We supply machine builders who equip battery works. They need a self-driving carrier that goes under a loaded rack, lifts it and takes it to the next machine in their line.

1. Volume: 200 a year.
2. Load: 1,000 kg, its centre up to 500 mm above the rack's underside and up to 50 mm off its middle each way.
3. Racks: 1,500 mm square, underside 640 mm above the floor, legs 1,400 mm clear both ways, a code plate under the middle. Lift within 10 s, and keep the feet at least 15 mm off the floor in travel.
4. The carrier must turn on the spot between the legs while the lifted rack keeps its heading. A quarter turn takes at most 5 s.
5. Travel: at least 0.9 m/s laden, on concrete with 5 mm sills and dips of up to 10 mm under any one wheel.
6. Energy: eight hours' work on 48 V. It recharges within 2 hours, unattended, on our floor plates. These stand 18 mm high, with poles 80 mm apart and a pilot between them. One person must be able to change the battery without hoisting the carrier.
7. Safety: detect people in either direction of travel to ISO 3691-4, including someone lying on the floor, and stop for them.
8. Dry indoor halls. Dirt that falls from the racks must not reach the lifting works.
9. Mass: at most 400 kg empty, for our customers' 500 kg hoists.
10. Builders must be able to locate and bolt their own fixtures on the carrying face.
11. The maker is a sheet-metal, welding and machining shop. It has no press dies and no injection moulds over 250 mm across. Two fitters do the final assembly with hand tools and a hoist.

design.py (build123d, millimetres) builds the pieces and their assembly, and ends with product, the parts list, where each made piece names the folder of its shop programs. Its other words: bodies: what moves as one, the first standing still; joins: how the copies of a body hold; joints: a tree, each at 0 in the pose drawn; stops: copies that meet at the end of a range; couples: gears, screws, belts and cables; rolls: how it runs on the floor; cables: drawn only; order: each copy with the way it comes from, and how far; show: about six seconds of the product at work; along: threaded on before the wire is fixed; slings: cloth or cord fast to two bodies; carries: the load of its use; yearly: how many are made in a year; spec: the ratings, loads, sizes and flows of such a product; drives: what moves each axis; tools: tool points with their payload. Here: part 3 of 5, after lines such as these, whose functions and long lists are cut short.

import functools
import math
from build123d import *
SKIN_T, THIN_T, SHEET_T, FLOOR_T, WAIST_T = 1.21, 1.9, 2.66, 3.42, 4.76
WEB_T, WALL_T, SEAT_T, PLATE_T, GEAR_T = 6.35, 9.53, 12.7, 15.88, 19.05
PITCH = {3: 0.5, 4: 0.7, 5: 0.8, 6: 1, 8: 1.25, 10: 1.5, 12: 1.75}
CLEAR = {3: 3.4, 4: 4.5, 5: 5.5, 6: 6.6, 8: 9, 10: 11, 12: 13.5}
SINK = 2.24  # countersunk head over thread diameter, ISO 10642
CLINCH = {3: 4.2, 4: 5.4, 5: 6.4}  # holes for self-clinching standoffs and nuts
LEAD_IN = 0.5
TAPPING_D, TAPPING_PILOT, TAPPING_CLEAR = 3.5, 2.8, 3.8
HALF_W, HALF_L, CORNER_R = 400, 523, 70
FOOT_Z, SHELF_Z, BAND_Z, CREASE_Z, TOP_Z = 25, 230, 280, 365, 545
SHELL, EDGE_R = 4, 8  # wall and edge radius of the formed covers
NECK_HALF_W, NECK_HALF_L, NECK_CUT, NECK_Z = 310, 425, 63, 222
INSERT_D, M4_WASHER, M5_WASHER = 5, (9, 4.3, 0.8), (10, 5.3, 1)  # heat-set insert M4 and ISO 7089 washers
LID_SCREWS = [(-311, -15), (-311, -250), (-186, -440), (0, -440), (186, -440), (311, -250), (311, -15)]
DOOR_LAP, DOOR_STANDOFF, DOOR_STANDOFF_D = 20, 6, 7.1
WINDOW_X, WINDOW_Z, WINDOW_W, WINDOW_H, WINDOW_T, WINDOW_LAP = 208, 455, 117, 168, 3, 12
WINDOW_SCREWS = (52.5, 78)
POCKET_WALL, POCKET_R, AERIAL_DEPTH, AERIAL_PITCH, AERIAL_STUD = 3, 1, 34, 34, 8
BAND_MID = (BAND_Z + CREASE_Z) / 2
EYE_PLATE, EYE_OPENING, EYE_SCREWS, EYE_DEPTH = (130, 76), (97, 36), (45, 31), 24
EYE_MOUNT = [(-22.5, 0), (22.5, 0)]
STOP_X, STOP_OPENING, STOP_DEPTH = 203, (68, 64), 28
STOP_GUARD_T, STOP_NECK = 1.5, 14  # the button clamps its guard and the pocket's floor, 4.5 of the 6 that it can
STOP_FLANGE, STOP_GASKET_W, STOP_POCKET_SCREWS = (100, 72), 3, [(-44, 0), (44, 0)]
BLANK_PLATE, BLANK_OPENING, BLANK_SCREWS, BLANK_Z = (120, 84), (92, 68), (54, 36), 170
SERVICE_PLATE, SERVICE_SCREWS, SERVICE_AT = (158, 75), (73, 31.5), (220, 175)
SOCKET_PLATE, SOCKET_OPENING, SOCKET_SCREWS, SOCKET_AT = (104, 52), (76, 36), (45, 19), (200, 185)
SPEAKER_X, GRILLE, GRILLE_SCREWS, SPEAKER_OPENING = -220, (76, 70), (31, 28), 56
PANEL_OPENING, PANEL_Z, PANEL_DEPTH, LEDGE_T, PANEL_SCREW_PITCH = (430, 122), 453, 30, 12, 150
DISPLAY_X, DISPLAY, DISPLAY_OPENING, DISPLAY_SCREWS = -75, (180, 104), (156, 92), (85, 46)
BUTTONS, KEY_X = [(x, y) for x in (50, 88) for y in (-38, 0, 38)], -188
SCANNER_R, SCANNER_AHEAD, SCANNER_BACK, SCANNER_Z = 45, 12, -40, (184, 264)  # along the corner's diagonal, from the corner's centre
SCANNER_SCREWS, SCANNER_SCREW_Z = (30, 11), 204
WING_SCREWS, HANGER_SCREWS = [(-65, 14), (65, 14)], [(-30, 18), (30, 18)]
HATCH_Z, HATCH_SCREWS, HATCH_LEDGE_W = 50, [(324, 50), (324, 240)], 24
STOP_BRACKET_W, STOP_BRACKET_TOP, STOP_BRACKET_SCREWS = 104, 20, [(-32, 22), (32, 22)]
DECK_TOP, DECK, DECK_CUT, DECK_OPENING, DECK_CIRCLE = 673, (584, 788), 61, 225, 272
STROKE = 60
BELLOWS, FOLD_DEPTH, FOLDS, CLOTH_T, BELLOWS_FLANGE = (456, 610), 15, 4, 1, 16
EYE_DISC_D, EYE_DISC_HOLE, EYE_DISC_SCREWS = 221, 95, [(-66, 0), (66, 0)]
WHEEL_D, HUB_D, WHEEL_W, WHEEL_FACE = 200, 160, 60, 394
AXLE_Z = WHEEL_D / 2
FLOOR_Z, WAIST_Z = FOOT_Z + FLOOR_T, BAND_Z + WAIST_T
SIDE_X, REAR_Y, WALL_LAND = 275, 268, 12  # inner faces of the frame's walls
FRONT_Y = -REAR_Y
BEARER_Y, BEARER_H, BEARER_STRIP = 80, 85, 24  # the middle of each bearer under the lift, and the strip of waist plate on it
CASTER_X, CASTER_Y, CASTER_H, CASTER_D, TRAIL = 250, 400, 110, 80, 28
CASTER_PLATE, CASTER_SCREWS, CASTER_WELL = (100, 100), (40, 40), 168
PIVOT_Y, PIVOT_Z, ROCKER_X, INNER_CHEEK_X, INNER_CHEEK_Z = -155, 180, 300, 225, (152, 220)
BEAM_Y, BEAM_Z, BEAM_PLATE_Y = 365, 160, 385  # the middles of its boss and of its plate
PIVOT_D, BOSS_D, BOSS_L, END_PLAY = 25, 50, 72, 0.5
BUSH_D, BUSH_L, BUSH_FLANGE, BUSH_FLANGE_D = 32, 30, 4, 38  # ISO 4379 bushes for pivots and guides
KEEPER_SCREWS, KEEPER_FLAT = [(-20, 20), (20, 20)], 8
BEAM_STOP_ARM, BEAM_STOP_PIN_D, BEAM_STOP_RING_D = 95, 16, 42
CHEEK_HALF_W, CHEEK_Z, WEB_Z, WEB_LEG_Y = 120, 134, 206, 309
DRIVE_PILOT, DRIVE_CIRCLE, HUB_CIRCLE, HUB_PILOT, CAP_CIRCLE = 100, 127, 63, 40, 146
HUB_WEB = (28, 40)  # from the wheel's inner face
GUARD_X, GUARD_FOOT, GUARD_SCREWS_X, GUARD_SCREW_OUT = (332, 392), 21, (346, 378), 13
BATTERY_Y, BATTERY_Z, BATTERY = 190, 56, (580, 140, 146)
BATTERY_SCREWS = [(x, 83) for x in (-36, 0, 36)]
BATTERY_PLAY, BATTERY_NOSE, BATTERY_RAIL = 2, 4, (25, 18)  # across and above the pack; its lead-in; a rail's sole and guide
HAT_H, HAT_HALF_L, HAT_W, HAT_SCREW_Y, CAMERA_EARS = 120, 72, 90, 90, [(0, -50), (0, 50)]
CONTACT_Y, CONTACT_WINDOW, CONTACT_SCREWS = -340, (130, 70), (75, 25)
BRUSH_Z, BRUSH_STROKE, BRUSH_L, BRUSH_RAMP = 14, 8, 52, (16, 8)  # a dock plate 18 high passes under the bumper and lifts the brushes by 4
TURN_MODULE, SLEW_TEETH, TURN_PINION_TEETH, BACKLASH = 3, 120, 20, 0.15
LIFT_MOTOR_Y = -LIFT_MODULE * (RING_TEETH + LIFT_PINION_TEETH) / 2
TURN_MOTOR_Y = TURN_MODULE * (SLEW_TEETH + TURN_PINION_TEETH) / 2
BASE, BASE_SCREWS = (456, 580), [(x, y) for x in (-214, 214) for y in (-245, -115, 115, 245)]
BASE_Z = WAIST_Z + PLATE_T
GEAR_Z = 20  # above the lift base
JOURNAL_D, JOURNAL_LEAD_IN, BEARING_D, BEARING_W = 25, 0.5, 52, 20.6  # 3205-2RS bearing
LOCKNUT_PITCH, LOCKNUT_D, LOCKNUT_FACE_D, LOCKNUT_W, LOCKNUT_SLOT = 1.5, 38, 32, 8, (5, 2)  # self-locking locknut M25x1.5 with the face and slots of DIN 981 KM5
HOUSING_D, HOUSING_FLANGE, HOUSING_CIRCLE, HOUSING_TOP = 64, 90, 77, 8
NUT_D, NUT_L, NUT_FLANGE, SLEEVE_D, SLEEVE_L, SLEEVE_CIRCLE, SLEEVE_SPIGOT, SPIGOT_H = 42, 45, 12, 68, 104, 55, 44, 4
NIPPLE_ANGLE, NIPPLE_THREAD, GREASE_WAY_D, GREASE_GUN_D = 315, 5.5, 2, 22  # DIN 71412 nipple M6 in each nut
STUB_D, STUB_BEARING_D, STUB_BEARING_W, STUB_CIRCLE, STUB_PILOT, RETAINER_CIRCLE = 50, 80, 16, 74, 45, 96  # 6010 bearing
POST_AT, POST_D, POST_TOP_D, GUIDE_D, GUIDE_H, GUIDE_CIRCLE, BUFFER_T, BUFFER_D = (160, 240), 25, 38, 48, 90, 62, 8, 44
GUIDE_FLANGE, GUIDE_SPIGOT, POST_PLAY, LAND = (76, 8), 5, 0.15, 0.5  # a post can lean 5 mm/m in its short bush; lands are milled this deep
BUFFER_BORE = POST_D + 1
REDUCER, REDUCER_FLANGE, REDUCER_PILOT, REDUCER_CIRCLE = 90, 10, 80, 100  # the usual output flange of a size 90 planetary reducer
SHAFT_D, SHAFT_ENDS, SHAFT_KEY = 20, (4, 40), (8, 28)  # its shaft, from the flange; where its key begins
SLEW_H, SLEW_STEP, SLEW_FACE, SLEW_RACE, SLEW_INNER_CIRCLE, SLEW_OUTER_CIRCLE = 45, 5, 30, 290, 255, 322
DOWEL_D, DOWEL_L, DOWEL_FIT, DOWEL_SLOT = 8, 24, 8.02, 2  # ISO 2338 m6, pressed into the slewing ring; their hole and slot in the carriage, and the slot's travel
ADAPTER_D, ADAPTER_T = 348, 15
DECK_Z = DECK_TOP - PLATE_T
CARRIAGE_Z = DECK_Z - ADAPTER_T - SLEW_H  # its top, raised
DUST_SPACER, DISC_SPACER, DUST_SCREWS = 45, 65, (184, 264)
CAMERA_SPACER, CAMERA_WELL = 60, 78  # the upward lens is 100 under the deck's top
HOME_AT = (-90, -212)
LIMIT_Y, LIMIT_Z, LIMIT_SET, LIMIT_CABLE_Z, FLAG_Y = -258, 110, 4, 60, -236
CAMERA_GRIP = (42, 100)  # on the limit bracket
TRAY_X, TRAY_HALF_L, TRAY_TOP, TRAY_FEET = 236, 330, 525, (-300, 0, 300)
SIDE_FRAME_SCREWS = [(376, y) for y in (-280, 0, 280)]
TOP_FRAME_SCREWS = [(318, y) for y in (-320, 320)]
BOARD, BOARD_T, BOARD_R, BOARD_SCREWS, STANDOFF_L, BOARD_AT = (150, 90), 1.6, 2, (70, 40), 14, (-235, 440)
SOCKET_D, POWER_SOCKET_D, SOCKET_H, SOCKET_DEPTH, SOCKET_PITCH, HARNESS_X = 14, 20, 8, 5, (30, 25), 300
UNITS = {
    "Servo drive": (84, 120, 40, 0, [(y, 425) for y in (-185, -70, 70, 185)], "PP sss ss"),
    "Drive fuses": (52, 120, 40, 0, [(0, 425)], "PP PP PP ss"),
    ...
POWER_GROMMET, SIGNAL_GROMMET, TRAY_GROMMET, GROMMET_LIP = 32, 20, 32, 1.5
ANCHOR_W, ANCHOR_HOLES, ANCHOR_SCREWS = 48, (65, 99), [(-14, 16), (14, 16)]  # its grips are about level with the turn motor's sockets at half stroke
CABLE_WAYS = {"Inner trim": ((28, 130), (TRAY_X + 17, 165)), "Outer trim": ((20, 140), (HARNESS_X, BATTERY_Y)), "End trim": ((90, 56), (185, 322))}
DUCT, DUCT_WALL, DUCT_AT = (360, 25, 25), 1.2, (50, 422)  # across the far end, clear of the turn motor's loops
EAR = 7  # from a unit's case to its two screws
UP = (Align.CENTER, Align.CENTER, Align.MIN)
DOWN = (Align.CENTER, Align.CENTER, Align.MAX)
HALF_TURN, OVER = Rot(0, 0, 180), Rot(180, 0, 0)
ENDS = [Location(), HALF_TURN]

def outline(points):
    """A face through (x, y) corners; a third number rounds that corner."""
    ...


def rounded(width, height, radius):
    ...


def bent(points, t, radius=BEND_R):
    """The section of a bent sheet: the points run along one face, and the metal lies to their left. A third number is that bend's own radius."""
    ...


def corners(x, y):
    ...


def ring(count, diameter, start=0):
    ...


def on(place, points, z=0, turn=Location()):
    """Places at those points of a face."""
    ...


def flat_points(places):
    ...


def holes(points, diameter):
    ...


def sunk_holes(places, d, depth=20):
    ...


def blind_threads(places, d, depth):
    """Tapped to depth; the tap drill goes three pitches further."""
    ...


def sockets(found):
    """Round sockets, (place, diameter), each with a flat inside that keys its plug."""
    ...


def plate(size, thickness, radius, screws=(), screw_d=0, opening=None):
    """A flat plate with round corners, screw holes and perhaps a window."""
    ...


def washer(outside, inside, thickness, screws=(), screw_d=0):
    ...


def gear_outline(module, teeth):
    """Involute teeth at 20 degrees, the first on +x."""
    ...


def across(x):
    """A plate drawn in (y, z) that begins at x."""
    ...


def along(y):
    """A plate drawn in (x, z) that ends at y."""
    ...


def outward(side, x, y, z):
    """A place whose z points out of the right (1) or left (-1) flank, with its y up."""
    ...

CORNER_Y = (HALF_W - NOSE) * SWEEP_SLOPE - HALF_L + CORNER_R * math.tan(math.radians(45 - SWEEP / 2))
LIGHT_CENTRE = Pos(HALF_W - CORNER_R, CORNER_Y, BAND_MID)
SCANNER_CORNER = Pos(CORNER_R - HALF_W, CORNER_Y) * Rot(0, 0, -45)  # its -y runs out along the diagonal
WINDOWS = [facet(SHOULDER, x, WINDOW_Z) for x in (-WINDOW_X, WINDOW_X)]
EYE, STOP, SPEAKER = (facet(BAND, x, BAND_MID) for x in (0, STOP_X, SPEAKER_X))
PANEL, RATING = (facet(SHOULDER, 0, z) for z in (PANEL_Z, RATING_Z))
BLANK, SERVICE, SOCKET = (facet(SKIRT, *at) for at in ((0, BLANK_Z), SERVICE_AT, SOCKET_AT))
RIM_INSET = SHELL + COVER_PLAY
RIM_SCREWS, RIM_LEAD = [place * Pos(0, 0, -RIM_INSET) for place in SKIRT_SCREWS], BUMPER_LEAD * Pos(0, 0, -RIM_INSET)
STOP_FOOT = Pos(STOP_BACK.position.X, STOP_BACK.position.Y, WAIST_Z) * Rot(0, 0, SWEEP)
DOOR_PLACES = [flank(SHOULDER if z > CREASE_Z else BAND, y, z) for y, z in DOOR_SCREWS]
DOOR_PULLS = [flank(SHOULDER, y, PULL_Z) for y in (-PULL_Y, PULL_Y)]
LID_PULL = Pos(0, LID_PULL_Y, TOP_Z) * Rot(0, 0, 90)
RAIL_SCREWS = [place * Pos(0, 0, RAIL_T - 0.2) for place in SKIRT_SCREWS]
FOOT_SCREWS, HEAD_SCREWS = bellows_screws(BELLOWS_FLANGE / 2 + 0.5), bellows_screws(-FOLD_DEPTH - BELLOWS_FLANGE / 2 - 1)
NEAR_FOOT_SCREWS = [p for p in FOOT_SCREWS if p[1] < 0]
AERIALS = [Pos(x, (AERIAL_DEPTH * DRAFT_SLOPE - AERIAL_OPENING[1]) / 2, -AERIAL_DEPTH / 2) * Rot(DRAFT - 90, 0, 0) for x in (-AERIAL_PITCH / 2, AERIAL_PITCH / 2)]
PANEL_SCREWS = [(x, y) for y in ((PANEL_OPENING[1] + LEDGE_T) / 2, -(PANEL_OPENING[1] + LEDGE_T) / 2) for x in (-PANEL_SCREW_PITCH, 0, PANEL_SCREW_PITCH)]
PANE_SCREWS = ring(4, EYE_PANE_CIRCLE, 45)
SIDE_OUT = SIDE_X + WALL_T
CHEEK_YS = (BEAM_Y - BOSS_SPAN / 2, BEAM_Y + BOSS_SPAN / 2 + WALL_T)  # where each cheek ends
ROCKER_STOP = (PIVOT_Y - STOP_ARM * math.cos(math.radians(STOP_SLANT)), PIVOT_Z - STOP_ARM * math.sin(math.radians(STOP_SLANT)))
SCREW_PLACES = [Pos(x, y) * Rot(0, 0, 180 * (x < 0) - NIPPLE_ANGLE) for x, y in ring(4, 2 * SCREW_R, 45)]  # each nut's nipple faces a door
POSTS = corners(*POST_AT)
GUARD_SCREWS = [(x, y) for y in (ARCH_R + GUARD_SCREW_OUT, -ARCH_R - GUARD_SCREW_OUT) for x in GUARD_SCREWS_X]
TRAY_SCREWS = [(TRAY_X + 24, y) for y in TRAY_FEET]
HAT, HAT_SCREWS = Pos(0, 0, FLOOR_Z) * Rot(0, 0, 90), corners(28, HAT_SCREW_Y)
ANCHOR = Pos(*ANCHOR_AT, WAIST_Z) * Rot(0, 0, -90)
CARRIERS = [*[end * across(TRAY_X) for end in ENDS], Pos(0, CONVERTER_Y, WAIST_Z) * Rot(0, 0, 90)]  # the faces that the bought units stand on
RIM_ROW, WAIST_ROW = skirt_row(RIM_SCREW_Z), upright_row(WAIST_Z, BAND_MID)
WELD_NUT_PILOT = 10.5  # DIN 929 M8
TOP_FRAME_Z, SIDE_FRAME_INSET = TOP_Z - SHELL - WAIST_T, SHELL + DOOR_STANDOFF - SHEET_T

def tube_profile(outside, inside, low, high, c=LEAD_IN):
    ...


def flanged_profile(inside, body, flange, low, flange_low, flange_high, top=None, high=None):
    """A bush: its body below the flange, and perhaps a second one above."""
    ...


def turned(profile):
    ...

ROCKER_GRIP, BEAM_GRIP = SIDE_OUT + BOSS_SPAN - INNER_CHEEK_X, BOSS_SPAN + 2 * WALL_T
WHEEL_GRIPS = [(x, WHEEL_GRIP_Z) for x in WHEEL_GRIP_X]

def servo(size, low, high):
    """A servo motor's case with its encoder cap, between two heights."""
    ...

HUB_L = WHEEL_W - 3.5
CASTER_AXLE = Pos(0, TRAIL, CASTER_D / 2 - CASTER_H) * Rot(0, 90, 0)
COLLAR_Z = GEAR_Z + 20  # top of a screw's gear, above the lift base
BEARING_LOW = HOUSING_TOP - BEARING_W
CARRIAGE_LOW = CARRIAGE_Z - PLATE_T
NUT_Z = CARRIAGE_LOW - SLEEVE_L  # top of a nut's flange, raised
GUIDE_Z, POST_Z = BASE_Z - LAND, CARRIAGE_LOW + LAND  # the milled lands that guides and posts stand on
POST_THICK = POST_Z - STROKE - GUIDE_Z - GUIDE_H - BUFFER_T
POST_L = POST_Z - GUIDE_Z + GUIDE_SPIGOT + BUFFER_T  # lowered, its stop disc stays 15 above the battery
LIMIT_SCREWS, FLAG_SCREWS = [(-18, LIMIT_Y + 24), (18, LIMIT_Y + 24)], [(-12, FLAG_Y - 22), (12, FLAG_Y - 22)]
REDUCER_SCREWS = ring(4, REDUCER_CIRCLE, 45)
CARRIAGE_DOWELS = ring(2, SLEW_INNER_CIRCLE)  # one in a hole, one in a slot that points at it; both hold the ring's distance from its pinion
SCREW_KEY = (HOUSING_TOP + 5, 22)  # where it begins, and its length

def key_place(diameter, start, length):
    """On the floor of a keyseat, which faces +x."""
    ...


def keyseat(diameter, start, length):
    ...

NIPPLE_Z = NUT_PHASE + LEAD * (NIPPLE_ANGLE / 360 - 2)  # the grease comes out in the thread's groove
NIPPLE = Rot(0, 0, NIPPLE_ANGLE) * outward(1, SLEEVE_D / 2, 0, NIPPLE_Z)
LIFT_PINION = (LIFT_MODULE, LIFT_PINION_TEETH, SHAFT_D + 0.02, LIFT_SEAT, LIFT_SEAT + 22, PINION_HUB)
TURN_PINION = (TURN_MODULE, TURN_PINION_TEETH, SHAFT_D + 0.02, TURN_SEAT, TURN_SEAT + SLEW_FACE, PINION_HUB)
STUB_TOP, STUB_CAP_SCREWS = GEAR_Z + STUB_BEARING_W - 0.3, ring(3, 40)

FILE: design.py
def make_stub_cap():
    with BuildPart() as part:
        Cylinder(28.5, SHEET_T, align=UP)
        holes(STUB_CAP_SCREWS, CLEAR[4])
    return part.part


def make_locknut():
    width, depth = LOCKNUT_SLOT
    with BuildPart() as part:
        turned([(JOURNAL_D / 2, 0), (LOCKNUT_FACE_D / 2, 0), (LOCKNUT_D / 2, -1.5), (LOCKNUT_D / 2, -LOCKNUT_W), (JOURNAL_D / 2, -LOCKNUT_W)])
        with PolarLocations(LOCKNUT_D / 2, 4):
            Box(2 * depth, width, 20, mode=Mode.SUBTRACT)
    return part.part


POST_R, POST_SPIGOT_R = (POST_D - POST_PLAY) / 2, POST_D / 2 - 0.03
POST = [(0, -POST_L), (POST_R - 1, -POST_L), (POST_R, 2 - POST_L), (POST_R, -POST_THICK), (POST_TOP_D / 2 - 0.5, -POST_THICK), (POST_TOP_D / 2, 0.5 - POST_THICK), (POST_TOP_D / 2, -0.5), (POST_TOP_D / 2 - 0.5, 0),
        (POST_SPIGOT_R, 0), (POST_SPIGOT_R, SPIGOT_H - 0.5), (POST_SPIGOT_R - 0.5, SPIGOT_H), (0, SPIGOT_H)]
POST_THREADS = ((12, 24), (8, 20))  # top and foot: size and depth


def make_guide_post():
    with BuildPart() as part:
        turned(POST)
        blind_threads([Pos(0, 0, SPIGOT_H)], *POST_THREADS[0])
        blind_threads([Pos(0, 0, -POST_L) * OVER], *POST_THREADS[1])
    return part.part


GUIDE_OUTSIDE = flanged_profile(BUSH_D, GUIDE_D - 0.04, GUIDE_FLANGE[0], -GUIDE_SPIGOT, 0, GUIDE_FLANGE[1], GUIDE_D, GUIDE_H)
GUIDE_THROAT = POST_D / 2 + 1.5
GUIDE = [(GUIDE_THROAT + LEAD_IN, -GUIDE_SPIGOT), *GUIDE_OUTSIDE[1:-1], (BUSH_D / 2, GUIDE_H - BUSH_L), (GUIDE_THROAT, GUIDE_H - BUSH_L), (GUIDE_THROAT, LEAD_IN - GUIDE_SPIGOT)]


def make_guide_housing():
    with BuildPart() as part:
        turned(GUIDE)
        holes(ring(4, GUIDE_CIRCLE, 45), CLEAR[6])
    return part.part


def make_guide_bush():
    with BuildPart() as part:
        turned(tube_profile(BUSH_D + 0.05, POST_D + 0.05, -BUSH_L, 0))
    return part.part


def make_buffer():
    return washer(BUFFER_D, BUFFER_BORE, BUFFER_T)


def make_stop_disc():
    with BuildPart() as part:
        Cylinder(BUFFER_D / 2, WALL_T, align=UP)
        sunk_holes([Pos(0, 0, WALL_T)], POST_THREADS[1][0])
    return part.part


def make_end_washer():
    return washer(30, CLEAR[6], SHEET_T)


LIFT_MOTOR_L, TURN_MOTOR_L, REDUCER_L = 232, 210, 85
LIFT_MOTOR_TURN = Rot(0, 0, -45)  # on its reducer, so that a straight driver passes its flats


def gearmotor(motor, length, turn=Location()):
    """A planetary servo gearmotor that hangs under its flange face."""
    r = REDUCER_PILOT / 2
    with BuildPart() as case:
        servo(motor, -length, -REDUCER_L)
    with BuildPart() as part:
        extrude(rounded(REDUCER, REDUCER, 9), -REDUCER_FLANGE)
        holes(REDUCER_SCREWS, CLEAR[6])
        turned([(0, -REDUCER_L), (r - 1, -REDUCER_L), (r - 1, 0), (r - 0.02, 0), (r - 0.02, 2.5), (r - 0.5, 3), (0, 3)])
        add(turn * case.part)
        with Locations((0, 0, 3)):
            Hole(12.55, 23)
    return part.part


def reducer_shaft():
    shoulder, end = SHAFT_ENDS
    with BuildPart() as part:
        turned([(0, -19.95), (12.5, -19.95), (12.5, shoulder), (SHAFT_D / 2, shoulder), (SHAFT_D / 2, end - 0.5), (SHAFT_D / 2 - 0.5, end), (0, end)])
        keyseat(SHAFT_D, *SHAFT_KEY)
        with Locations((0, 0, end)):
            Hole(3, 16)
    return part.part


def make_limit_bracket():
    with BuildPart() as part:
        extrude(Plane.YZ.offset(-28) * bent([(LIMIT_Y, LIMIT_Z + STROKE + 18), (LIMIT_Y, 0), (LIMIT_Y + 34, 0)], SHEET_T), 28 + CAMERA_GRIP[0] + SIGNAL_GROMMET)
        with BuildSketch(along(LIMIT_Y)):
            with Locations((0, LIMIT_Z), (0, LIMIT_Z + STROKE)):  # each sensor is set in its slot
                SlotCenterToCenter(2 * LIMIT_SET, 12.4, rotation=90)
            with Locations((0, LIMIT_CABLE_Z), CAMERA_GRIP):
                Circle(SIGNAL_GROMMET / 2)
        extrude(amount=5, both=True, mode=Mode.SUBTRACT)
        holes(LIMIT_SCREWS, CLEAR[5])
    return part.part


def make_limit_flag():
    """Its lower edge passes one sensor at each end of the stroke."""
    with BuildPart() as part:
        extrude(Plane.YZ * bent([(FLAG_Y + SHEET_T, BASE_Z + LIMIT_Z + STROKE - CARRIAGE_LOW), (FLAG_Y + SHEET_T, 0), (FLAG_Y - 32, 0)], SHEET_T), 21, both=True)
        holes(FLAG_SCREWS, CLEAR[5])
    return part.part


def make_proximity_sensor():
    """Its face is z = 0."""
    with BuildPart() as part:
        turned([(0, -44), (4, -44), (4, -38), (6, -38), (6, -0.5), (5.5, 0), (0, 0)])
    return part.part


# ================================================================ turntable
def make_slew_inner():
    with BuildPart() as part:
        turned([(DECK_OPENING / 2, 0), (SLEW_RACE / 2 - 0.05, 0), (SLEW_RACE / 2 - 0.05, SLEW_H - SLEW_STEP), (DECK_OPENING / 2, SLEW_H - SLEW_STEP)])
        with Locations(*on(Pos(0, 0, SLEW_H - SLEW_STEP), ring(8, SLEW_INNER_CIRCLE, 22.5))):
            CounterBoreHole(CLEAR[8] / 2, 7.5, 9)
        with Locations(*CARRIAGE_DOWELS):
            Hole(DOWEL_D / 2, DOWEL_L / 2)
    return part.part


def make_slew_outer():
    with BuildPart() as part:
        extrude(Pos(0, 0, SLEW_STEP) * gear_outline(TURN_MODULE, SLEW_TEETH), SLEW_FACE, dir=(0, 0, 1))
        with Locations((0, 0, SLEW_STEP)):
            Cylinder(ADAPTER_D / 2, SLEW_H - SLEW_STEP, align=UP)
        holes([(0, 0)], SLEW_RACE)
        with Locations(*on(Pos(0, 0, SLEW_H), ring(8, SLEW_OUTER_CIRCLE))):
            Hole(4, 20)
    return part.part


ADAPTER = [(DECK_OPENING / 2 + 3.5, -3), (SLEW_RACE / 2 - 0.55, -3), (SLEW_RACE / 2 - 0.05, -2.5), (SLEW_RACE / 2 - 0.05, 0), (ADAPTER_D / 2 - 0.5, 0), (ADAPTER_D / 2, 0.5), (ADAPTER_D / 2, ADAPTER_T - 0.5),
           (ADAPTER_D / 2 - 0.5, ADAPTER_T), (DECK_OPENING / 2 + 3.5, ADAPTER_T), (DECK_OPENING / 2 + 3, ADAPTER_T - 0.5), (DECK_OPENING / 2 + 3, -2.5)]


def make_adapter_ring():
    with BuildPart() as part:
        turned(ADAPTER)
        sunk_holes(on(Pos(0, 0, ADAPTER_T), ring(8, SLEW_OUTER_CIRCLE)), 8)
        holes(ring(8, DECK_CIRCLE, 22.5), 8)
    return part.part


def make_dust_plate():
    with BuildPart() as part:
        add(plate([v - 2 * FOLD_DEPTH - 6 for v in BELLOWS], THIN_T, 6, corners(*DUST_SCREWS), CLEAR[6]))
        holes([(0, 0)], ADAPTER_D + 6)
        holes(HEAD_SCREWS, CLINCH[4])
        holes([HOME_AT], 12.4)
    return part.part


# ================================================================ electrics
def make_code_camera():
    """Stands on z = 0 and looks up through its ring light; its plug points down."""
    with BuildPart() as part:
        with BuildSketch():
            SlotOverall(2 * CAMERA_EARS[1][1] + 14, 20, rotation=90)
        extrude(amount=4)
        extrude(rounded(56, 56, 6), 40)
        turned([(0, 40), (42, 40), (42, 60), (38, 60), (16, 48), (14, 56), (0, 56)])
        Cylinder(6, 12, align=DOWN)
        holes(CAMERA_EARS, CLEAR[5])
    return part.part


def make_camera_hat():
    """Holds the floor camera, drawn in its own (y, z); its y lies along the product's x."""
    a, b = HAT_HALF_L, HAT_SCREW_Y + 9
    with BuildPart() as part:
        extrude(Plane.YZ * bent([(-b, 0), (-a, 0), (-a, HAT_H), (a, HAT_H), (a, 0), (b, 0)], SHEET_T), HAT_W / 2, both=True)
        holes([(0, 0)], 24)
        holes(CAMERA_EARS, CLINCH[5])
        holes(HAT_SCREWS, CLINCH[4])
    return part.part


# Plus, charging, minus and data: each is of another size, so no plug fits its neighbour
BATTERY_SOCKETS = [(Pos(36 * (1.5 - k), 12, HARNESS_X - SIDE_OUT) * Rot(-90, 0, 0), d) for k, d in enumerate((24, POWER_SOCKET_D, 22, SOCKET_D))]


def make_battery():
    """Its front flange lies on z = 0."""
    length, width, height = BATTERY
    with BuildPart() as part:
        extrude(rounded(width, height, BATTERY_NOSE + 1), 8 - length)
        chamfer(part.edges().group_by(Axis.Z)[0], BATTERY_NOSE)
        extrude(Pos(0, 9) * rounded(width, height + 18, BATTERY_NOSE + 1), 3)
        with Locations((0, 0, 3)):
            Box(width - 4, 24, 26, align=UP)
        sockets(BATTERY_SOCKETS)
        with Locations((0, -45, 3)):
            Box(116, 12, 36, align=UP)
            Box(100, 14, 28, align=UP, mode=Mode.SUBTRACT)
        holes(BATTERY_SCREWS, CLEAR[5])
    return part.part


BRUSHES = [(-40, 30, 0), (0, 10, 1), (40, 30, 0)]  # place, width, and how much shorter: the pilot between the poles makes last and breaks first
BRUSH_BAR, BRUSH_BAR_Z = (116, 58, 4), 2
CONTACT_H = 24
CONTACT_SOCKETS = [(Pos(0, 0, CONTACT_H), POWER_SOCKET_D), (Pos(SOCKET_PITCH[0], 0, CONTACT_H), SOCKET_D)]  # poles and pilot


def make_charge_contacts():
    """The collector's insulating case; the springs inside it aren't drawn"""
    with BuildPart() as part:
        add(plate((2 * CONTACT_SCREWS[0] + 16, CONTACT_WINDOW[1] + 16), 8, 4, corners(*CONTACT_SCREWS), 5))
        extrude(Pos(0, 0, -FLOOR_T) * rounded(*[v - 2 for v in CONTACT_WINDOW], 5), FLOOR_T + CONTACT_H)
        with Locations((0, 0, BRUSH_BAR_Z)):
            Box(BRUSH_BAR[0] + 0.4, BRUSH_BAR[1] + 0.4, BRUSH_BAR[2] + BRUSH_STROKE, align=UP, mode=Mode.SUBTRACT)
        for x, width, _ in BRUSHES:
            with Locations((x, 0, BRUSH_BAR_Z)):
                Box(width + 0.4, BRUSH_L + 0.4, 10, align=DOWN, mode=Mode.SUBTRACT)
        sockets(CONTACT_SOCKETS)
    return part.part


def make_charge_brushes():
    """Three ramped brushes on an insulating bar."""
    half, (run, rise) = BRUSH_L / 2, BRUSH_RAMP
    with BuildPart() as part:
        with Locations((0, 0, BRUSH_BAR_Z)):
            Box(*BRUSH_BAR, align=UP)
        for x, width, short in BRUSHES:
            sole = BRUSH_Z + short - FLOOR_Z
            side = [(half - run, sole), (half, sole + rise), (half, BRUSH_BAR_Z)]
            extrude(Plane.YZ.offset(x) * outline(side + [(-y, z) for y, z in side[::-1]]), width / 2, both=True)
    return part.part


def unit_screws(name):
    reach = UNITS[name][1] / 2 + EAR
    return [(0, reach), (0, -reach)]


def unit_sockets(name):
    """In rows from the foot of its face."""
    _, height, depth, _, _, rows = UNITS[name]
    low = min(15 - height / 2, 0)
    return [(Pos((k - (len(row) - 1) / 2) * SOCKET_PITCH[0], low + n * SOCKET_PITCH[1], depth), POWER_SOCKET_D if kind == "P" else SOCKET_D)
            for n, row in enumerate(rows.split()) for k, kind in enumerate(row)]


def make_unit(name):
    """A bought case on a foot plate, with cooling ribs if its sockets leave room."""
    width, height, depth, *_, rows = UNITS[name]
    with BuildPart() as part:
        add(plate((width if height > 60 else 20, height + 4 * EAR - 2), 2, 2, unit_screws(name), CLEAR[4]))
        extrude(rounded(width, height, 3), depth)
        if height - len(rows.split()) * SOCKET_PITCH[1] > 40:
            with Locations((0, height / 2 - 18, depth)), GridLocations(10, 0, width // 10 - 1, 1):
                Box(4, 26, 4, mode=Mode.SUBTRACT)
        sockets(unit_sockets(name))
    return part.part


TRAY_LOW = WAIST_Z + 14
TRAY_HOLES = [(-200, 325), (0, 325)]
# With a door off and the deck raised, a grease gun reaches the nuts' nipples and the gears' teeth through these
GREASE_HOLES = [(y, z) for x, y in flat_points(SCREW_PLACES) if x > 0 for z in (NUT_Z + NIPPLE_Z, BASE_Z + (GEAR_Z + COLLAR_Z) / 2)]


def carrier_screws(number):
    return [(y + u, z + v) for name, unit in UNITS.items() if unit[3] == number for y, z in unit[4] for u, v in unit_screws(name)]


def tray(number):
    with BuildPart() as part:
        x = TRAY_X - FLOOR_T
        extrude(Plane.YZ.offset(x) * outline([(-TRAY_HALF_L, TRAY_LOW), (TRAY_HALF_L, TRAY_LOW), (TRAY_HALF_L, TRAY_TOP, 10), (-TRAY_HALF_L, TRAY_TOP, 10)]), FLOOR_T)
        for y in TRAY_FEET:
            extrude(Plane.XZ.offset(-y) * bent([(x, TRAY_LOW + 5), (x, WAIST_Z), (TRAY_X + 34, WAIST_Z)], FLOOR_T, 5), 30, both=True)
        with Locations(*on(Pos(0, 0, WAIST_Z), TRAY_SCREWS)):
            Hole(CLEAR[4] / 2, 5)
        with Locations(*on(across(TRAY_X), TRAY_HOLES)):  # cable ways
            Hole(TRAY_GROMMET / 2, 5)
        with Locations(*on(across(TRAY_X), GREASE_HOLES)):
            Hole(GREASE_GUN_D / 2, 5)
        with Locations(*on(across(TRAY_X), carrier_screws(number))):
            Hole(CLINCH[4] / 2, 5)
        if number:
            with Locations(*on(across(TRAY_X) * Pos(*BOARD_AT), corners(*BOARD_SCREWS))):
                Hole(CLINCH[3] / 2, 5)
    return part.part


def make_power_tray():
    return tray(0)


def make_control_tray():
    return tray(1)


def make_grommet(hole, sheet, bore):
    """For that hole in a sheet that lies on z = 0."""
    r, lip = hole / 2, GROMMET_LIP
    with BuildPart() as part:
        turned([(bore / 2, -2), (r - 0.5, -2), (r + lip, -0.5), (r + lip, 0), (r, 0), (r, sheet), (r + lip, sheet), (r + lip, sheet + 2, 1), (bore / 2, sheet + 2, 1)])
    return part.part


def make_trim(name):
    """Lines a slot in the waist plate; its lip lies on z = 0."""
    size = CABLE_WAYS[name][0]
    with BuildPart() as part:
        extrude(rounded(*[v + 5 for v in size], 10.5), 1)
        extrude(rounded(*size, 8), -WAIST_T)
        extrude(rounded(*[v - 2 for v in size], 7), 2 * WAIST_T, both=True, mode=Mode.SUBTRACT)
    return part.part


def make_wiring_duct():
    """Channel and lid are drawn as one"""
    length, width, height = DUCT
    with BuildPart() as part:
        Box(*DUCT, align=UP)
        with Locations((0, 0, DUCT_WALL)):
            Box(length, width - 2 * DUCT_WALL, height - 2 * DUCT_WALL, align=UP, mode=Mode.SUBTRACT)
    return part.part

ANCHOR_GRIPS = on(along(SHEET_T), [(0, z) for z in ANCHOR_HOLES])


def make_cable_anchor():
    """Holds the turn motor's two cables where their moving loops end."""
    with BuildPart() as part:
        extrude(Plane.YZ * bent([(0, ANCHOR_HOLES[1] + ANCHOR_W / 2), (0, 0), (25, 0)], SHEET_T), ANCHOR_W / 2, both=True)
        for grip, diameter in zip(ANCHOR_GRIPS, (SIGNAL_GROMMET, POWER_GROMMET)):
            with Locations(grip):
                Hole(diameter / 2, 5)
        holes(ANCHOR_SCREWS, CLEAR[4])
    return part.part


def make_board():
    return plate(BOARD, BOARD_T, BOARD_R, corners(*BOARD_SCREWS), 3.2)


# ================================================================ standard parts
def cap_screw(d, length):
    """ISO 4762"""
    head, key = {3: (5.5, 2.5), 4: (7, 3), 5: (8.5, 4), 6: (10, 5), 8: (13, 6), 12: (18, 10)}[d]
    return screw([(0, -length), (d / 2 - 0.4, -length), (d / 2, 0.4 - length), (d / 2, 0), (head / 2, 0), (head / 2, 0.9 * d), (0.45 * head, d), (0, d)], key, d, 0.55 * d)


def button_screw(d, length):
    """ISO 7380"""
    head, key = {4: (7.6, 2.5), 5: (9.5, 3), 6: (10.5, 4)}[d]
    high = 0.55 * d
    return screw([(0, -length), (d / 2 - 0.4, -length), (d / 2, 0.4 - length), (d / 2, 0), (head / 2, 0), (head / 2, 0.15 * high), (0.45 * head, 0.4 * high), (0.62 * key, high), (0, high)], key, high, 0.6 * high)


def sunk_screw(d, length):
    """ISO 10642"""
    key = {4: 2.5, 5: 3, 6: 4, 8: 5}[d]
    return screw([(0, -length), (d / 2 - 0.4, -length), (d / 2, 0.4 - length), (d / 2, (1 - SINK) * d / 2), (SINK * d / 2, 0), (0, 0)], key, 0, 0.44 * d)


def tapping_screw(length):
    return screw([(0, -length), (0.35, -length), (TAPPING_D / 2, 2.8 - length), (TAPPING_D / 2, 0), (3.3, 0), (3.3, 1.7), (2.25, 2.9), (0, 2.9)], 2.5, 2.9, 1.5)


def screw(profile, key, top, socket):
    with BuildPart() as part:
        turned(profile)
        with BuildSketch(Plane.XY.offset(top)):
            RegularPolygon(key / 2, 6, major_radius=False)
        extrude(amount=-socket, mode=Mode.SUBTRACT)
    return part.part


def nut(d, flats, height):
    with BuildPart() as part:
        with BuildSketch():
            RegularPolygon(flats / 2, 6, major_radius=False)
            Circle(d / 2, mode=Mode.SUBTRACT)
        extrude(amount=height)
    return part.part


def spacer(d, flats, length, stud):
    """A hexagon spacer with a stud below and a thread above."""
    with BuildPart() as part:
        with BuildSketch():
            RegularPolygon(flats / 2, 6, major_radius=False)
        extrude(amount=length)
        Cylinder(d / 2, stud, align=DOWN)
        with Locations((0, 0, length)):
            Hole(d / 2, min(2.5 * d, length - 2))
    return part.part


def clinch_nut(d):
    """Its body stands on the sheet; its shank is in the hole."""
    body, shank = {4: 7.9, 5: 8.7}[d] / 2, CLINCH[d] / 2
    with BuildPart() as part:
        turned([(d / 2, -0.9), (shank, -0.9), (shank, 0), (body, 0), (body, 2), (d / 2, 2)])
    return part.part


def make_insert():
    with BuildPart() as part:
        Cylinder(INSERT_D / 2, SHELL, align=DOWN)
        holes([(0, 0)], 4)
    return part.part


def make_weld_nut():
    """DIN 929 M8"""
    with BuildPart() as part:
        add(nut(8, 14, 6.5))
        add(Pos(0, 0, -0.9) * washer(WELD_NUT_PILOT - 0.1, 8, 0.9))
    return part.part


def dowel(d, length):
    """ISO 2338"""
    with BuildPart() as part:
        turned([(0, 0), (0.4 * d, 0), (d / 2, d / 10), (d / 2, length - d / 10), (0.4 * d, length), (0, length)])
    return part.part


# ================================================================ where the copies stand; right comes before left, near before far
SIDES, HERE = (1, -1), Location()
LIFT, CARRIED = Pos(0, 0, BASE_Z), Pos(0, 0, CARRIAGE_Z)
JACKS = [LIFT * place for place in SCREW_PLACES]
NUTS = [Pos(0, 0, NUT_Z) * place for place in SCREW_PLACES]
PINS = [*[outward(s, INNER_CHEEK_X, PIVOT_Y, PIVOT_Z) for s in SIDES], along(CHEEK_YS[1]) * Pos(0, BEAM_Z)]
BOSSES = [*[outward(s, SIDE_OUT + END_PLAY + BUSH_FLANGE, PIVOT_Y, PIVOT_Z) for s in SIDES], along(BEAM_Y + BOSS_L / 2) * Pos(0, BEAM_Z)]
CASTERS = [Pos(s * CASTER_X, y, CASTER_H) for y in (-CASTER_Y, CASTER_Y) for s in SIDES]
DRIVES = [outward(s, ROCKER_X + PLATE_T, 0, AXLE_Z) for s in SIDES]
HUBS = [outward(s, WHEEL_FACE - WHEEL_W, 0, AXLE_Z) for s in SIDES]
LIFT_MOTOR, TURN_MOTOR = Pos(0, LIFT_MOTOR_Y, WAIST_Z), Pos(0, TURN_MOTOR_Y, CARRIAGE_LOW)
TURN_SHAFT = TURN_MOTOR * Rot(0, 0, 180 / TURN_PINION_TEETH)
PINION_TOPS = [LIFT_MOTOR * Pos(0, 0, LIFT_PINION[4]), TURN_SHAFT * Pos(0, 0, TURN_PINION[4])]
CODE_CAMERAS = [Pos(0, 0, CARRIAGE_LOW - CAMERA_SPACER - 4), HAT * Pos(0, 0, HAT_H) * OVER]
GUIDES = on(HERE, POSTS, GUIDE_Z)
POST_FOOT = POST_Z - POST_L
PACK = outward(1, SIDE_OUT, BATTERY_Y, BATTERY_Z + BATTERY[2] / 2)
DUST_Z = CARRIAGE_Z + DUST_SPACER
SENSORS = [*[Pos(0, FLAG_Y - 2, BASE_Z + z) * Rot(-90, 0, 0) for z in (LIMIT_Z, LIMIT_Z + STROKE)], Pos(*HOME_AT, DECK_Z - 7)]
SENSOR_GRIPS = [*2 * [(LIMIT_Y + SHEET_T - FLAG_Y + 2, SHEET_T)], (DUST_Z + THIN_T - DECK_Z + 7, THIN_T)]  # the bracket's face behind the sensor's, and its thickness
SCANNERS = [end * SCANNER_CORNER for end in ENDS]
INSIDE = Pos(0, 0, -SHELL)
STOP_MOUTHS, STOP_FLOORS = ([end * STOP * Pos(0, 0, -depth) for end in ENDS] for depth in (RIM_INSET, STOP_DEPTH))
STOP_FEET = [end * STOP_FOOT for end in ENDS]
PANEL_FACE = HALF_TURN * PANEL * Pos(0, 0, -PANEL_DEPTH)
LIGHTS = [end * place for end in ENDS for place in (LIGHT_CENTRE, Pos(CORNER_R - HALF_W, CORNER_Y, BAND_MID) * Rot(0, 180, 0))]
DOOR_FACE = Pos(0, 0, FLOOR_T - SHELL)
TRAY_BACKS = [end * across(TRAY_X - FLOOR_T) for end in ENDS]
BOARD_FOOT = TRAY_BACKS[1] * Pos(*BOARD_AT)
BEARERS = [end * along(WAIST_T / 2 - BEARER_Y) for end in ENDS]
BEAM_STOP = PINS[2] * Pos(BEAM_STOP_ARM, 0) * OVER
COLLECTOR = Pos(0, CONTACT_Y, FLOOR_Z)
UNIT_PLACES = {name: on(CARRIERS[unit[3]], unit[4]) for name, unit in UNITS.items()}


def on_each(places, points, z=0, turn=HERE):
    return [spot for place in places for spot in on(place, points, z, turn)]


def above(places, z, turn=HERE):
    return on_each(places, [(0, 0)], z, turn)


# Where self-clinching nuts of each size sit, by the sheet that they are pressed into
CLINCHED = {
    4: {**{f"{name}-{k + 1}": [end * place for place in places] for k, end in enumerate(ENDS) for name, places in (
        ("Wheel guard", on(HERE, GUARD_SCREWS, FLOOR_Z + THIN_T)), ("Top plate", on(HERE, NEAR_FOOT_SCREWS, TOP_Z - THIN_T, OVER)),
        ("Scanner bracket", on(SCANNER_CORNER, WING_SCREWS, SHELF_Z - SHELL - SHEET_T, OVER)),
        ("Side frame", on(HERE, TOP_FRAME_SCREWS, TOP_FRAME_Z - SHEET_T, OVER)))},
        **{copy: on(TRAY_BACKS[k], carrier_screws(k), 0, OVER) for k, copy in enumerate(("Power tray-1", "Control tray-1"))},
        "Camera hat-1": on(HAT, HAT_SCREWS, SHEET_T), "Dust plate-1": on(HERE, HEAD_SCREWS, DUST_Z, OVER),
        "Operator panel-1": on(PANEL_FACE * Pos(DISPLAY_X, 0), corners(*DISPLAY_SCREWS), -SHEET_T, OVER)},
    5: {"Camera hat-1": on(HAT, CAMERA_EARS, HAT_H + SHEET_T), **{f"Scanner bracket-{k + 1}": on(place, HANGER_SCREWS, BAND_Z - SHEET_T, OVER) for k, place in enumerate(SCANNERS)}},
}

PLACES = {
    **{f"Clinch nut M{d}": [place for places in sheets.values() for place in places] for d, sheets in CLINCHED.items()}, "Weld nut": on(HERE, BASE_SCREWS, BAND_Z, OVER),
    "Floor plate": [HERE], "Waist plate": [Pos(0, 0, BAND_Z)], "Side wall": [across(SIDE_X), across(-SIDE_OUT)], "Cross wall": [along(FRONT_Y), along(REAR_Y + WEB_T)],
    "Web": [across(CHEEK_HALF_W), across(-CHEEK_HALF_W - WEB_T)], "Beam cheek": [along(y) for y in CHEEK_YS],
    "Rocker cheek": [across(INNER_CHEEK_X), across(-INNER_CHEEK_X - WALL_T)], "Neck": above(ENDS, NECK_Z),
    "Bearer": BEARERS, "Nose web": [across(CHEEK_HALF_W), across(-CHEEK_HALF_W - WAIST_T)], "Bumper rim": ENDS, "Hatch ledge": [Pos(0, 0, SHELF_Z - SHEET_T - WAIST_T)],
    "Battery rail": [Pos(0, BATTERY_Y, BATTERY_Z) * end * Pos(0, -(BATTERY[1] + BATTERY_PLAY) / 2) for end in ENDS], "Door sill": [outward(s, WAIST_ROW[1] - RIM_INSET, 0, BAND_Z) for s in SIDES],
    "Rocker stop pin": [outward(s, SIDE_X, *ROCKER_STOP) for s in SIDES], "Beam stop pin": [BEAM_STOP], "Beam stop nut": above([BEAM_STOP], -BEAM_GRIP, OVER),
    "Rocker pin": PINS[:2], "Beam pin": PINS[2:], "Keeper": above(PINS, -WAIST_T), "Keeper screw": on_each(PINS, KEEPER_SCREWS, -WAIST_T, OVER),
    "Rocker": [across(ROCKER_X), across(-ROCKER_X - PLATE_T)], "Beam": [along(BEAM_PLATE_Y + PLATE_T / 2)],
    "Pivot boss": BOSSES, "Pivot bush": [boss * end for boss in BOSSES for end in (Pos(0, 0, BOSS_L), OVER)],
    "Stop ring": [outward(s, ROCKER_X, *ROCKER_STOP) for s in SIDES], "Beam stop ring": [along(BEAM_PLATE_Y + PLATE_T / 2) * Pos(BEAM_STOP_ARM, BEAM_Z)],
    "Caster seat": [caster * turn for caster, turn in zip(CASTERS, (HERE, HALF_TURN, HALF_TURN, HERE))],
    "Caster plate": CASTERS, "Caster fork": CASTERS, "Caster wheels": [caster * CASTER_AXLE for caster in CASTERS],
    "Caster screw": on_each(CASTERS, corners(*CASTER_SCREWS), -6, OVER),
    "Wheel drive": DRIVES, "Wheel flange": DRIVES, "Drive screw": on_each(DRIVES, ring(8, DRIVE_CIRCLE, 22.5), 10),
    "Wheel hub": HUBS, "Tyre": HUBS, "Hub screw": on_each(HUBS, ring(6, HUB_CIRCLE), HUB_WEB[1]),
    "Hub cap": above(HUBS, HUB_L), "Cap screw": on_each(HUBS, ring(3, CAP_CIRCLE, 90), HUB_L + FLOOR_T),
    "Wheel guard": [end * across(GUARD_X[0]) for end in ENDS], "Guard screw": on_each(ENDS, GUARD_SCREWS, FOOT_Z, OVER),
    "Battery": [PACK], "Battery screw": on(PACK, BATTERY_SCREWS, 3),
    "Charge contacts": [COLLECTOR], "Charge brushes": [COLLECTOR], "Contact screw": on(Pos(0, CONTACT_Y), corners(*CONTACT_SCREWS), FOOT_Z, OVER),
    "Camera hat": [HAT], "Hat screw": on(HAT, HAT_SCREWS, -FLOOR_T, OVER),
    "Code camera": CODE_CAMERAS, "Code camera screw": on(CODE_CAMERAS[0], CAMERA_EARS, 0, OVER) + on(CODE_CAMERAS[1], CAMERA_EARS, 4), "Camera spacer": on(HERE, CAMERA_EARS, CARRIAGE_LOW, OVER),
    # lift
    "Lift base": [Pos(0, 0, WAIST_Z)], "Base screw": on(LIFT, BASE_SCREWS),
    "Bearing housing": JACKS, "Screw bearing cups": above(JACKS, BEARING_LOW), "Screw bearing cones": above(JACKS, BEARING_LOW),
    "Bearing cover": above(JACKS, HOUSING_TOP), "Housing screw": on_each(JACKS, ring(4, HOUSING_CIRCLE), HOUSING_TOP + WEB_T),
    "Lift screw": JACKS, "Screw gear": JACKS, "Gear washer": above(JACKS, HOUSING_TOP), "Screw key": [jack * key_place(JOURNAL_D, *SCREW_KEY) for jack in JACKS], "Locknut": above(JACKS, BEARING_LOW),
    "Lift nut": NUTS, "Nut sleeve": NUTS, "Nut screw": on_each(NUTS, ring(4, SLEEVE_CIRCLE), -NUT_FLANGE, OVER),
    "Sleeve screw": on_each(NUTS, ring(4, SLEEVE_CIRCLE, 45), SLEEVE_L + PLATE_T), "Grease nipple": [nut_ * NIPPLE for nut_ in NUTS],
    "Gear stub": [LIFT], "Stub screw": on(LIFT, ring(4, STUB_CIRCLE, 45), 7),
    "Stub cap": above([LIFT], GEAR_Z + STUB_BEARING_W), "Stub cap screw": on(LIFT, STUB_CAP_SCREWS, GEAR_Z + STUB_BEARING_W + SHEET_T),
    "Gear bearing inner": above([LIFT], GEAR_Z), "Gear bearing outer": above([LIFT], GEAR_Z), "Ring gear": above([LIFT], GEAR_Z),
    "Gear retainer": above([LIFT], GEAR_Z - THIN_T), "Retainer screw": on(LIFT, ring(3, RETAINER_CIRCLE, 30), GEAR_Z - THIN_T, OVER),
    "Lift motor": [LIFT_MOTOR], "Lift motor shaft": [LIFT_MOTOR], "Lift pinion": [LIFT_MOTOR],
    "Reducer screw": on_each([LIFT_MOTOR, TURN_MOTOR], REDUCER_SCREWS, -REDUCER_FLANGE, OVER), "Pinion key": [shaft * key_place(SHAFT_D, *SHAFT_KEY) for shaft in (LIFT_MOTOR, TURN_SHAFT)],
    "End washer": PINION_TOPS, "Lift pinion screw": above(PINION_TOPS[:1], SHEET_T), "Turn pinion screw": above(PINION_TOPS[1:], SHEET_T),
    "Guide housing": GUIDES, "Guide bush": above(GUIDES, GUIDE_H), "Guide screw": on_each(GUIDES, ring(4, GUIDE_CIRCLE, 45), GUIDE_FLANGE[1]),
    "Guide post": on(HERE, POSTS, POST_Z), "Post screw": on(CARRIED, POSTS),
    "Buffer": above(GUIDES, GUIDE_H) + on(HERE, POSTS, POST_FOOT),
    "Stop disc": on(HERE, POSTS, POST_FOOT, OVER), "Stop disc screw": on(HERE, POSTS, POST_FOOT - WALL_T, OVER),
    "Carriage": [Pos(0, 0, CARRIAGE_LOW)], "Limit bracket": [LIFT], "Limit bracket screw": on(LIFT, LIMIT_SCREWS, SHEET_T),
    "Limit flag": [Pos(0, 0, CARRIAGE_LOW)], "Flag screw": on(HERE, FLAG_SCREWS, CARRIAGE_LOW - SHEET_T, OVER), "Proximity sensor": SENSORS,
    "Sensor nut": [sensor * place for sensor, (z, t) in zip(SENSORS, SENSOR_GRIPS) for place in (Pos(0, 0, z), Pos(0, 0, z - t) * OVER)],
    # turntable
    "Turn motor": [TURN_MOTOR], "Turn motor shaft": [TURN_SHAFT], "Turn pinion": [TURN_SHAFT],
    "Slewing inner ring": [CARRIED], "Slewing outer ring": [CARRIED], "Slewing dowel": on(CARRIED, CARRIAGE_DOWELS, -DOWEL_L / 2),
    "Slewing screw": on(CARRIED, ring(8, SLEW_INNER_CIRCLE, 22.5), SLEW_H - SLEW_STEP - 9),
    "Adapter ring": above([CARRIED], SLEW_H), "Adapter screw": on(HERE, ring(8, SLEW_OUTER_CIRCLE), DECK_Z),
    "Deck": [Pos(0, 0, DECK_Z)], "Deck screw": on(HERE, ring(8, DECK_CIRCLE, 22.5), DECK_TOP), "Zero dog": on(HERE, [HOME_AT], DECK_Z, OVER),
    "Dust spacer": on(CARRIED, corners(*DUST_SCREWS)), "Dust plate": [Pos(0, 0, DUST_Z)], "Dust plate screw": on(HERE, corners(*DUST_SCREWS), DUST_Z + THIN_T),
    "Disc spacer": on(CARRIED, EYE_DISC_SCREWS), "Camera disc": above([CARRIED], DISC_SPACER), "Disc screw": on(CARRIED, EYE_DISC_SCREWS, DISC_SPACER + FLOOR_T),
    "Camera pane": above([CARRIED], DISC_SPACER - WINDOW_T), "Pane screw": on(CARRIED, PANE_SCREWS, DISC_SPACER + FLOOR_T),
    "Pane washer": on(CARRIED, PANE_SCREWS, DISC_SPACER - WINDOW_T, OVER), "Pane nut": on(CARRIED, PANE_SCREWS, DISC_SPACER - WINDOW_T - M4_WASHER[2], OVER),
    "Bellows": [Pos(0, 0, TOP_Z)], "Bellows foot": [Pos(0, 0, TOP_Z + CLOTH_T)], "Bellows head": [Pos(0, 0, DUST_Z + THIN_T + CLOTH_T)],
    "Bellows foot screw": on(HERE, FOOT_SCREWS, TOP_Z + CLOTH_T + THIN_T), "Bellows head screw": on(HERE, HEAD_SCREWS, DUST_Z + 2 * THIN_T + CLOTH_T),
    # electrics
    "Power tray": ENDS[:1], "Control tray": ENDS[1:], "Tray screw": on_each(ENDS, TRAY_SCREWS, WAIST_Z + FLOOR_T), **UNIT_PLACES,
    "Tray grommet": on_each(TRAY_BACKS, TRAY_HOLES), **{name: on(HERE, corners(*at), WAIST_Z) for name, (_, at) in CABLE_WAYS.items()},
    "Cable anchor": [ANCHOR], "Anchor screw": on(ANCHOR, ANCHOR_SCREWS, SHEET_T), "Wiring duct": [Pos(*DUCT_AT, WAIST_Z)],
    "Motor grommet": [ANCHOR * ANCHOR_GRIPS[1]], "Data grommet": [ANCHOR * ANCHOR_GRIPS[0], LIFT * along(LIMIT_Y + SHEET_T) * Pos(*CAMERA_GRIP)],
    "Wheel grommet": on_each(BEARERS, WHEEL_GRIPS[:1]), "Frame grommet": on_each(BEARERS, WHEEL_GRIPS[1:]), "Rim grommet": [end * RIM_LEAD * Pos(0, 0, -WAIST_T) for end in ENDS],
    "Sensor grommet": [LIFT * along(LIMIT_Y + SHEET_T) * Pos(0, LIMIT_CABLE_Z)],
    "Unit screw": [spot for name, places in UNIT_PLACES.items() for spot in on_each(places, unit_screws(name), 2)],
    "Distribution board": above([BOARD_FOOT], STANDOFF_L), "Board standoff": on(BOARD_FOOT, corners(*BOARD_SCREWS)), "Board screw": on(BOARD_FOOT, corners(*BOARD_SCREWS), STANDOFF_L + BOARD_T),
    "Scanner": SCANNERS, "Scanner bracket": SCANNERS, "Hanger screw": on_each(SCANNERS, HANGER_SCREWS, WAIST_Z),
    "Scanner screw": on_each([place * along(-SCANNER_BACK) * Pos(0, SCANNER_SCREW_Z) for place in SCANNERS], corners(*SCANNER_SCREWS), -SHEET_T, OVER),
    # covers
    "Near skirt": ENDS[:1], "Far skirt": ENDS[1:], "Skirt screw": [end * place for end in ENDS for place in RAIL_SCREWS], "Bumper rail": ENDS, "Bumper": ENDS,
    "Skirt sleeve": [end * place for end in ENDS for place in RIM_SCREWS], "Lid sleeve": on_each(ENDS, LID_SCREWS, TOP_Z - SHELL),
    "Cover sleeve": on_each(SCANNERS, WING_SCREWS, SHELF_Z - SHELL) + on(HALF_TURN * SPEAKER, corners(*GRILLE_SCREWS), -SHELL),
    "Skirt foam": ENDS, "Cover foam": ENDS, "Battery hatch": [HERE], "Hatch screw": on(HERE, HATCH_SCREWS, SHELF_Z),
    "Scanner cover": ENDS, "Scanner cover washer": on_each(SCANNERS, WING_SCREWS, SHELF_Z), "Scanner cover screw": on_each(SCANNERS, WING_SCREWS, SHELF_Z + M4_WASHER[2]),
    "Blanking plate": [BLANK], "Service plate": [SERVICE], "Charge socket": [HALF_TURN * SOCKET],
    "Plate screw": on(BLANK, corners(*BLANK_SCREWS), SKIN_T) + on(SERVICE, corners(*SERVICE_SCREWS), SKIN_T) + on(HALF_TURN * SOCKET, corners(*SOCKET_SCREWS), 3),
    "Plate nut": [spot for face, at in ((BLANK, BLANK_SCREWS), (SERVICE, SERVICE_SCREWS), (HALF_TURN * SOCKET, SOCKET_SCREWS)) for spot in on(face, corners(*at))],
    "Side frame": ENDS, "Side frame screw": on_each(ENDS, SIDE_FRAME_SCREWS, WAIST_Z + SHEET_T),
    "Top frame": [Pos(0, 0, TOP_FRAME_Z)], "Top frame screw": on_each(ENDS, TOP_FRAME_SCREWS, TOP_Z - SHELL),
    "Near cover": ENDS[:1], "Far cover": ENDS[1:], "Top plate": above(ENDS, TOP_Z - THIN_T), "Top plate screw": on_each(ENDS, LID_SCREWS, TOP_Z), "Lid pull": [end * LID_PULL for end in ENDS],
    "Door standoff": [end * place for end in ENDS for place in above(DOOR_PLACES, -SHELL - DOOR_STANDOFF)],
    "Door": ENDS, "Door screw": [end * place * DOOR_FACE for end in ENDS for place in DOOR_PLACES], "Door pull": [end * place * DOOR_FACE for end in ENDS for place in DOOR_PULLS],
    "Window": WINDOWS, "Aerial pocket": above(WINDOWS, -SHELL), "Window screw": on_each(WINDOWS, corners(*WINDOW_SCREWS), WINDOW_T),
    "Aerial": [WINDOWS[1] * INSIDE * place for place in AERIALS], "Aerial nut": above([WINDOWS[1] * INSIDE * place for place in AERIALS], -POCKET_WALL, OVER),
    "Camera pocket": [EYE * INSIDE], "Depth camera": above([EYE], -SHELL - EYE_DEPTH), "Depth camera screw": on(EYE, EYE_MOUNT, -SHELL - EYE_DEPTH - POCKET_WALL, OVER),
    "Camera plate": [EYE], "Camera plate screw": on(EYE, corners(*EYE_SCREWS), SKIN_T), "Rating plate": [RATING],
    "Stop pocket": STOP_MOUTHS, "Stop gasket": STOP_MOUTHS, "Stop guard": STOP_FLOORS, "Stop button": above(STOP_FLOORS, STOP_GUARD_T), "Contact block": above(STOP_FLOORS, -POCKET_WALL),
    "Stop pocket screw": on_each(STOP_FLOORS, STOP_POCKET_SCREWS, -POCKET_WALL - FLOOR_T, OVER), "Stop bracket": STOP_FEET,
    "Stop bracket washer": on_each(STOP_FEET, STOP_BRACKET_SCREWS, FLOOR_T), "Stop bracket screw": on_each(STOP_FEET, STOP_BRACKET_SCREWS, FLOOR_T + M5_WASHER[2]),
    "Light lens": LIGHTS, "LED strip": LIGHTS,
    "Grille": [HALF_TURN * SPEAKER], "Speaker": [HALF_TURN * SPEAKER * INSIDE], "Grille screw": on(HALF_TURN * SPEAKER, corners(*GRILLE_SCREWS), SKIN_T),
    "Panel ledge": on(PANEL_FACE, [(0, y + LEDGE_T / 2) for _, y in PANEL_SCREWS[::3]], 0, Rot(90, 0, 0)),
    "Operator panel": above([PANEL_FACE], -SHEET_T), "Panel screw": on(PANEL_FACE, PANEL_SCREWS, -SHEET_T, OVER),
    "Display": on(PANEL_FACE, [(DISPLAY_X, 0)]), "Display screw": on(PANEL_FACE * Pos(DISPLAY_X, 0), corners(*DISPLAY_SCREWS), 4),
    "Button": on(PANEL_FACE, BUTTONS), "Isolator": on(PANEL_FACE, [(KEY_X, 0)]), "Button nut": on(PANEL_FACE, BUTTONS, -SHEET_T, OVER) + on(PANEL_FACE, [(KEY_X, 0)]),
}


def copies(name, piece):
    return [place * piece for place in PLACES[name]]


# ================================================================ the product
ORANGE, GREY, BLACK, ZINC, BLACKENED = "#f5821a paint", "dark grey paint", "black paint", "zinc steel", "blackened steel"
STAINLESS, RUBBER, PLASTIC, MOTOR, RED_TYRE = "stainless steel", "black rubber", "black plastic", "#2d3034 paint", "#8c3a2c plastic"
CASTER_NAME = "twin-wheel swivel caster 80 mm, plate 100 x 100, polyurethane, 400 kg"
WHEEL_DRIVE_NAME = "planetary wheel gearmotor 30:1, servo 48 V 750 W 2.4 N m 3000 rpm, with 48 V 2.4 N m spring brake for emergency stops of 1 kJ, encoder and safety encoder"
LIFT_MOTOR_NAME = "planetary gearmotor 20:1, servo 48 V 750 W 2.4 N m 3000 rpm, with brake and absolute encoder"
TURN_MOTOR_NAME = "planetary gearmotor 50:1, servo 48 V 400 W 1.27 N m 3000 rpm, with brake and encoder"
SCREW_BEARING_NAME = "sealed double-row angular contact ball bearing 3205-2RS, 25 x 52 x 20.6"
COLLECTOR_NAME = "floor charging collector 48 V 50 A, with sprung brushes and pilot contact"
GEAR_BEARING_NAME = "ball bearing 6010-2RS, 50 x 80 x 16"
SLEW_NAME = "sealed four-point slewing bearing 225 x 366 x 45, 120 outer teeth, module 3"


def made(folder, material, finish, **more):
    return {"folder": folder, "material": material, "finish": finish, **more}


def bought(name, finish, grams, threads=None):
    return {"bought": name, "finish": finish, "grams": grams, **({"threads": threads} if threads else {})}


def thread(male, d, pitch, start, end, x=0, y=0):
    return {"male": male, "d": d, "pitch": pitch, "from": [x, y, start], "to": [x, y, end]}


def tapped(d, points, start, end):
    return [thread(False, d, PITCH[d], start, end, x, y) for x, y in points]


def spacer_threads(d, length, stud):
    return [thread(True, d, PITCH[d], 0, -stud), *tapped(d, [(0, 0)], length, length - min(2.5 * d, length - 2))]


SHAFT_THREAD = tapped(6, [(0, 0)], SHAFT_ENDS[1], SHAFT_ENDS[1] - 16)
SCANNER_THREADS = [{"male": False, "d": 5, "pitch": PITCH[5], "from": [x, -SCANNER_BACK, SCANNER_SCREW_Z + z], "to": [x, -SCANNER_BACK - 9, SCANNER_SCREW_Z + z]} for x, z in corners(*SCANNER_SCREWS)]


def every(*names):
    return [f"{name}-{k + 1}" for name in names for k in range(len(PLACES[name]))]


def share(k, of, *names):
    """The copies that belong to the k-th of several like units."""
    return [copy for name in names for n in [len(PLACES[name]) // of] for copy in every(name)[k * n:(k + 1) * n]]


def place_of(copy):
    name, _, number = copy.rpartition("-")
    return PLACES[name][int(number) - 1]


def axis_of(place):
    return [round(v, 5) for v in Plane(place).z_dir]


def put(names, way, travel):
    return {"put": names, "from": list(way), "travel": travel}


def fit(names, travel=60, way=1):
    """Steps that bring copies in along their own axes, those of one direction together."""
    ways = {}
    for copy in names:
        ways.setdefault(tuple(way * v for v in axis_of(place_of(copy))), []).append(copy)
    return [put(same, direction, travel) for direction, same in ways.items()]


def group(name, first, *steps):
    return {"group": name, "steps": [{"put": first}, *steps]}


NUT_SHEETS = {f"Clinch nut M{d}-{k + 1}": sheet for d, sheets in CLINCHED.items() for k, sheet in enumerate(s for s, places in sheets.items() for _ in places)}


def nuts_in(sheet):
    return [nut_ for nut_, holder in NUT_SHEETS.items() if holder == sheet]
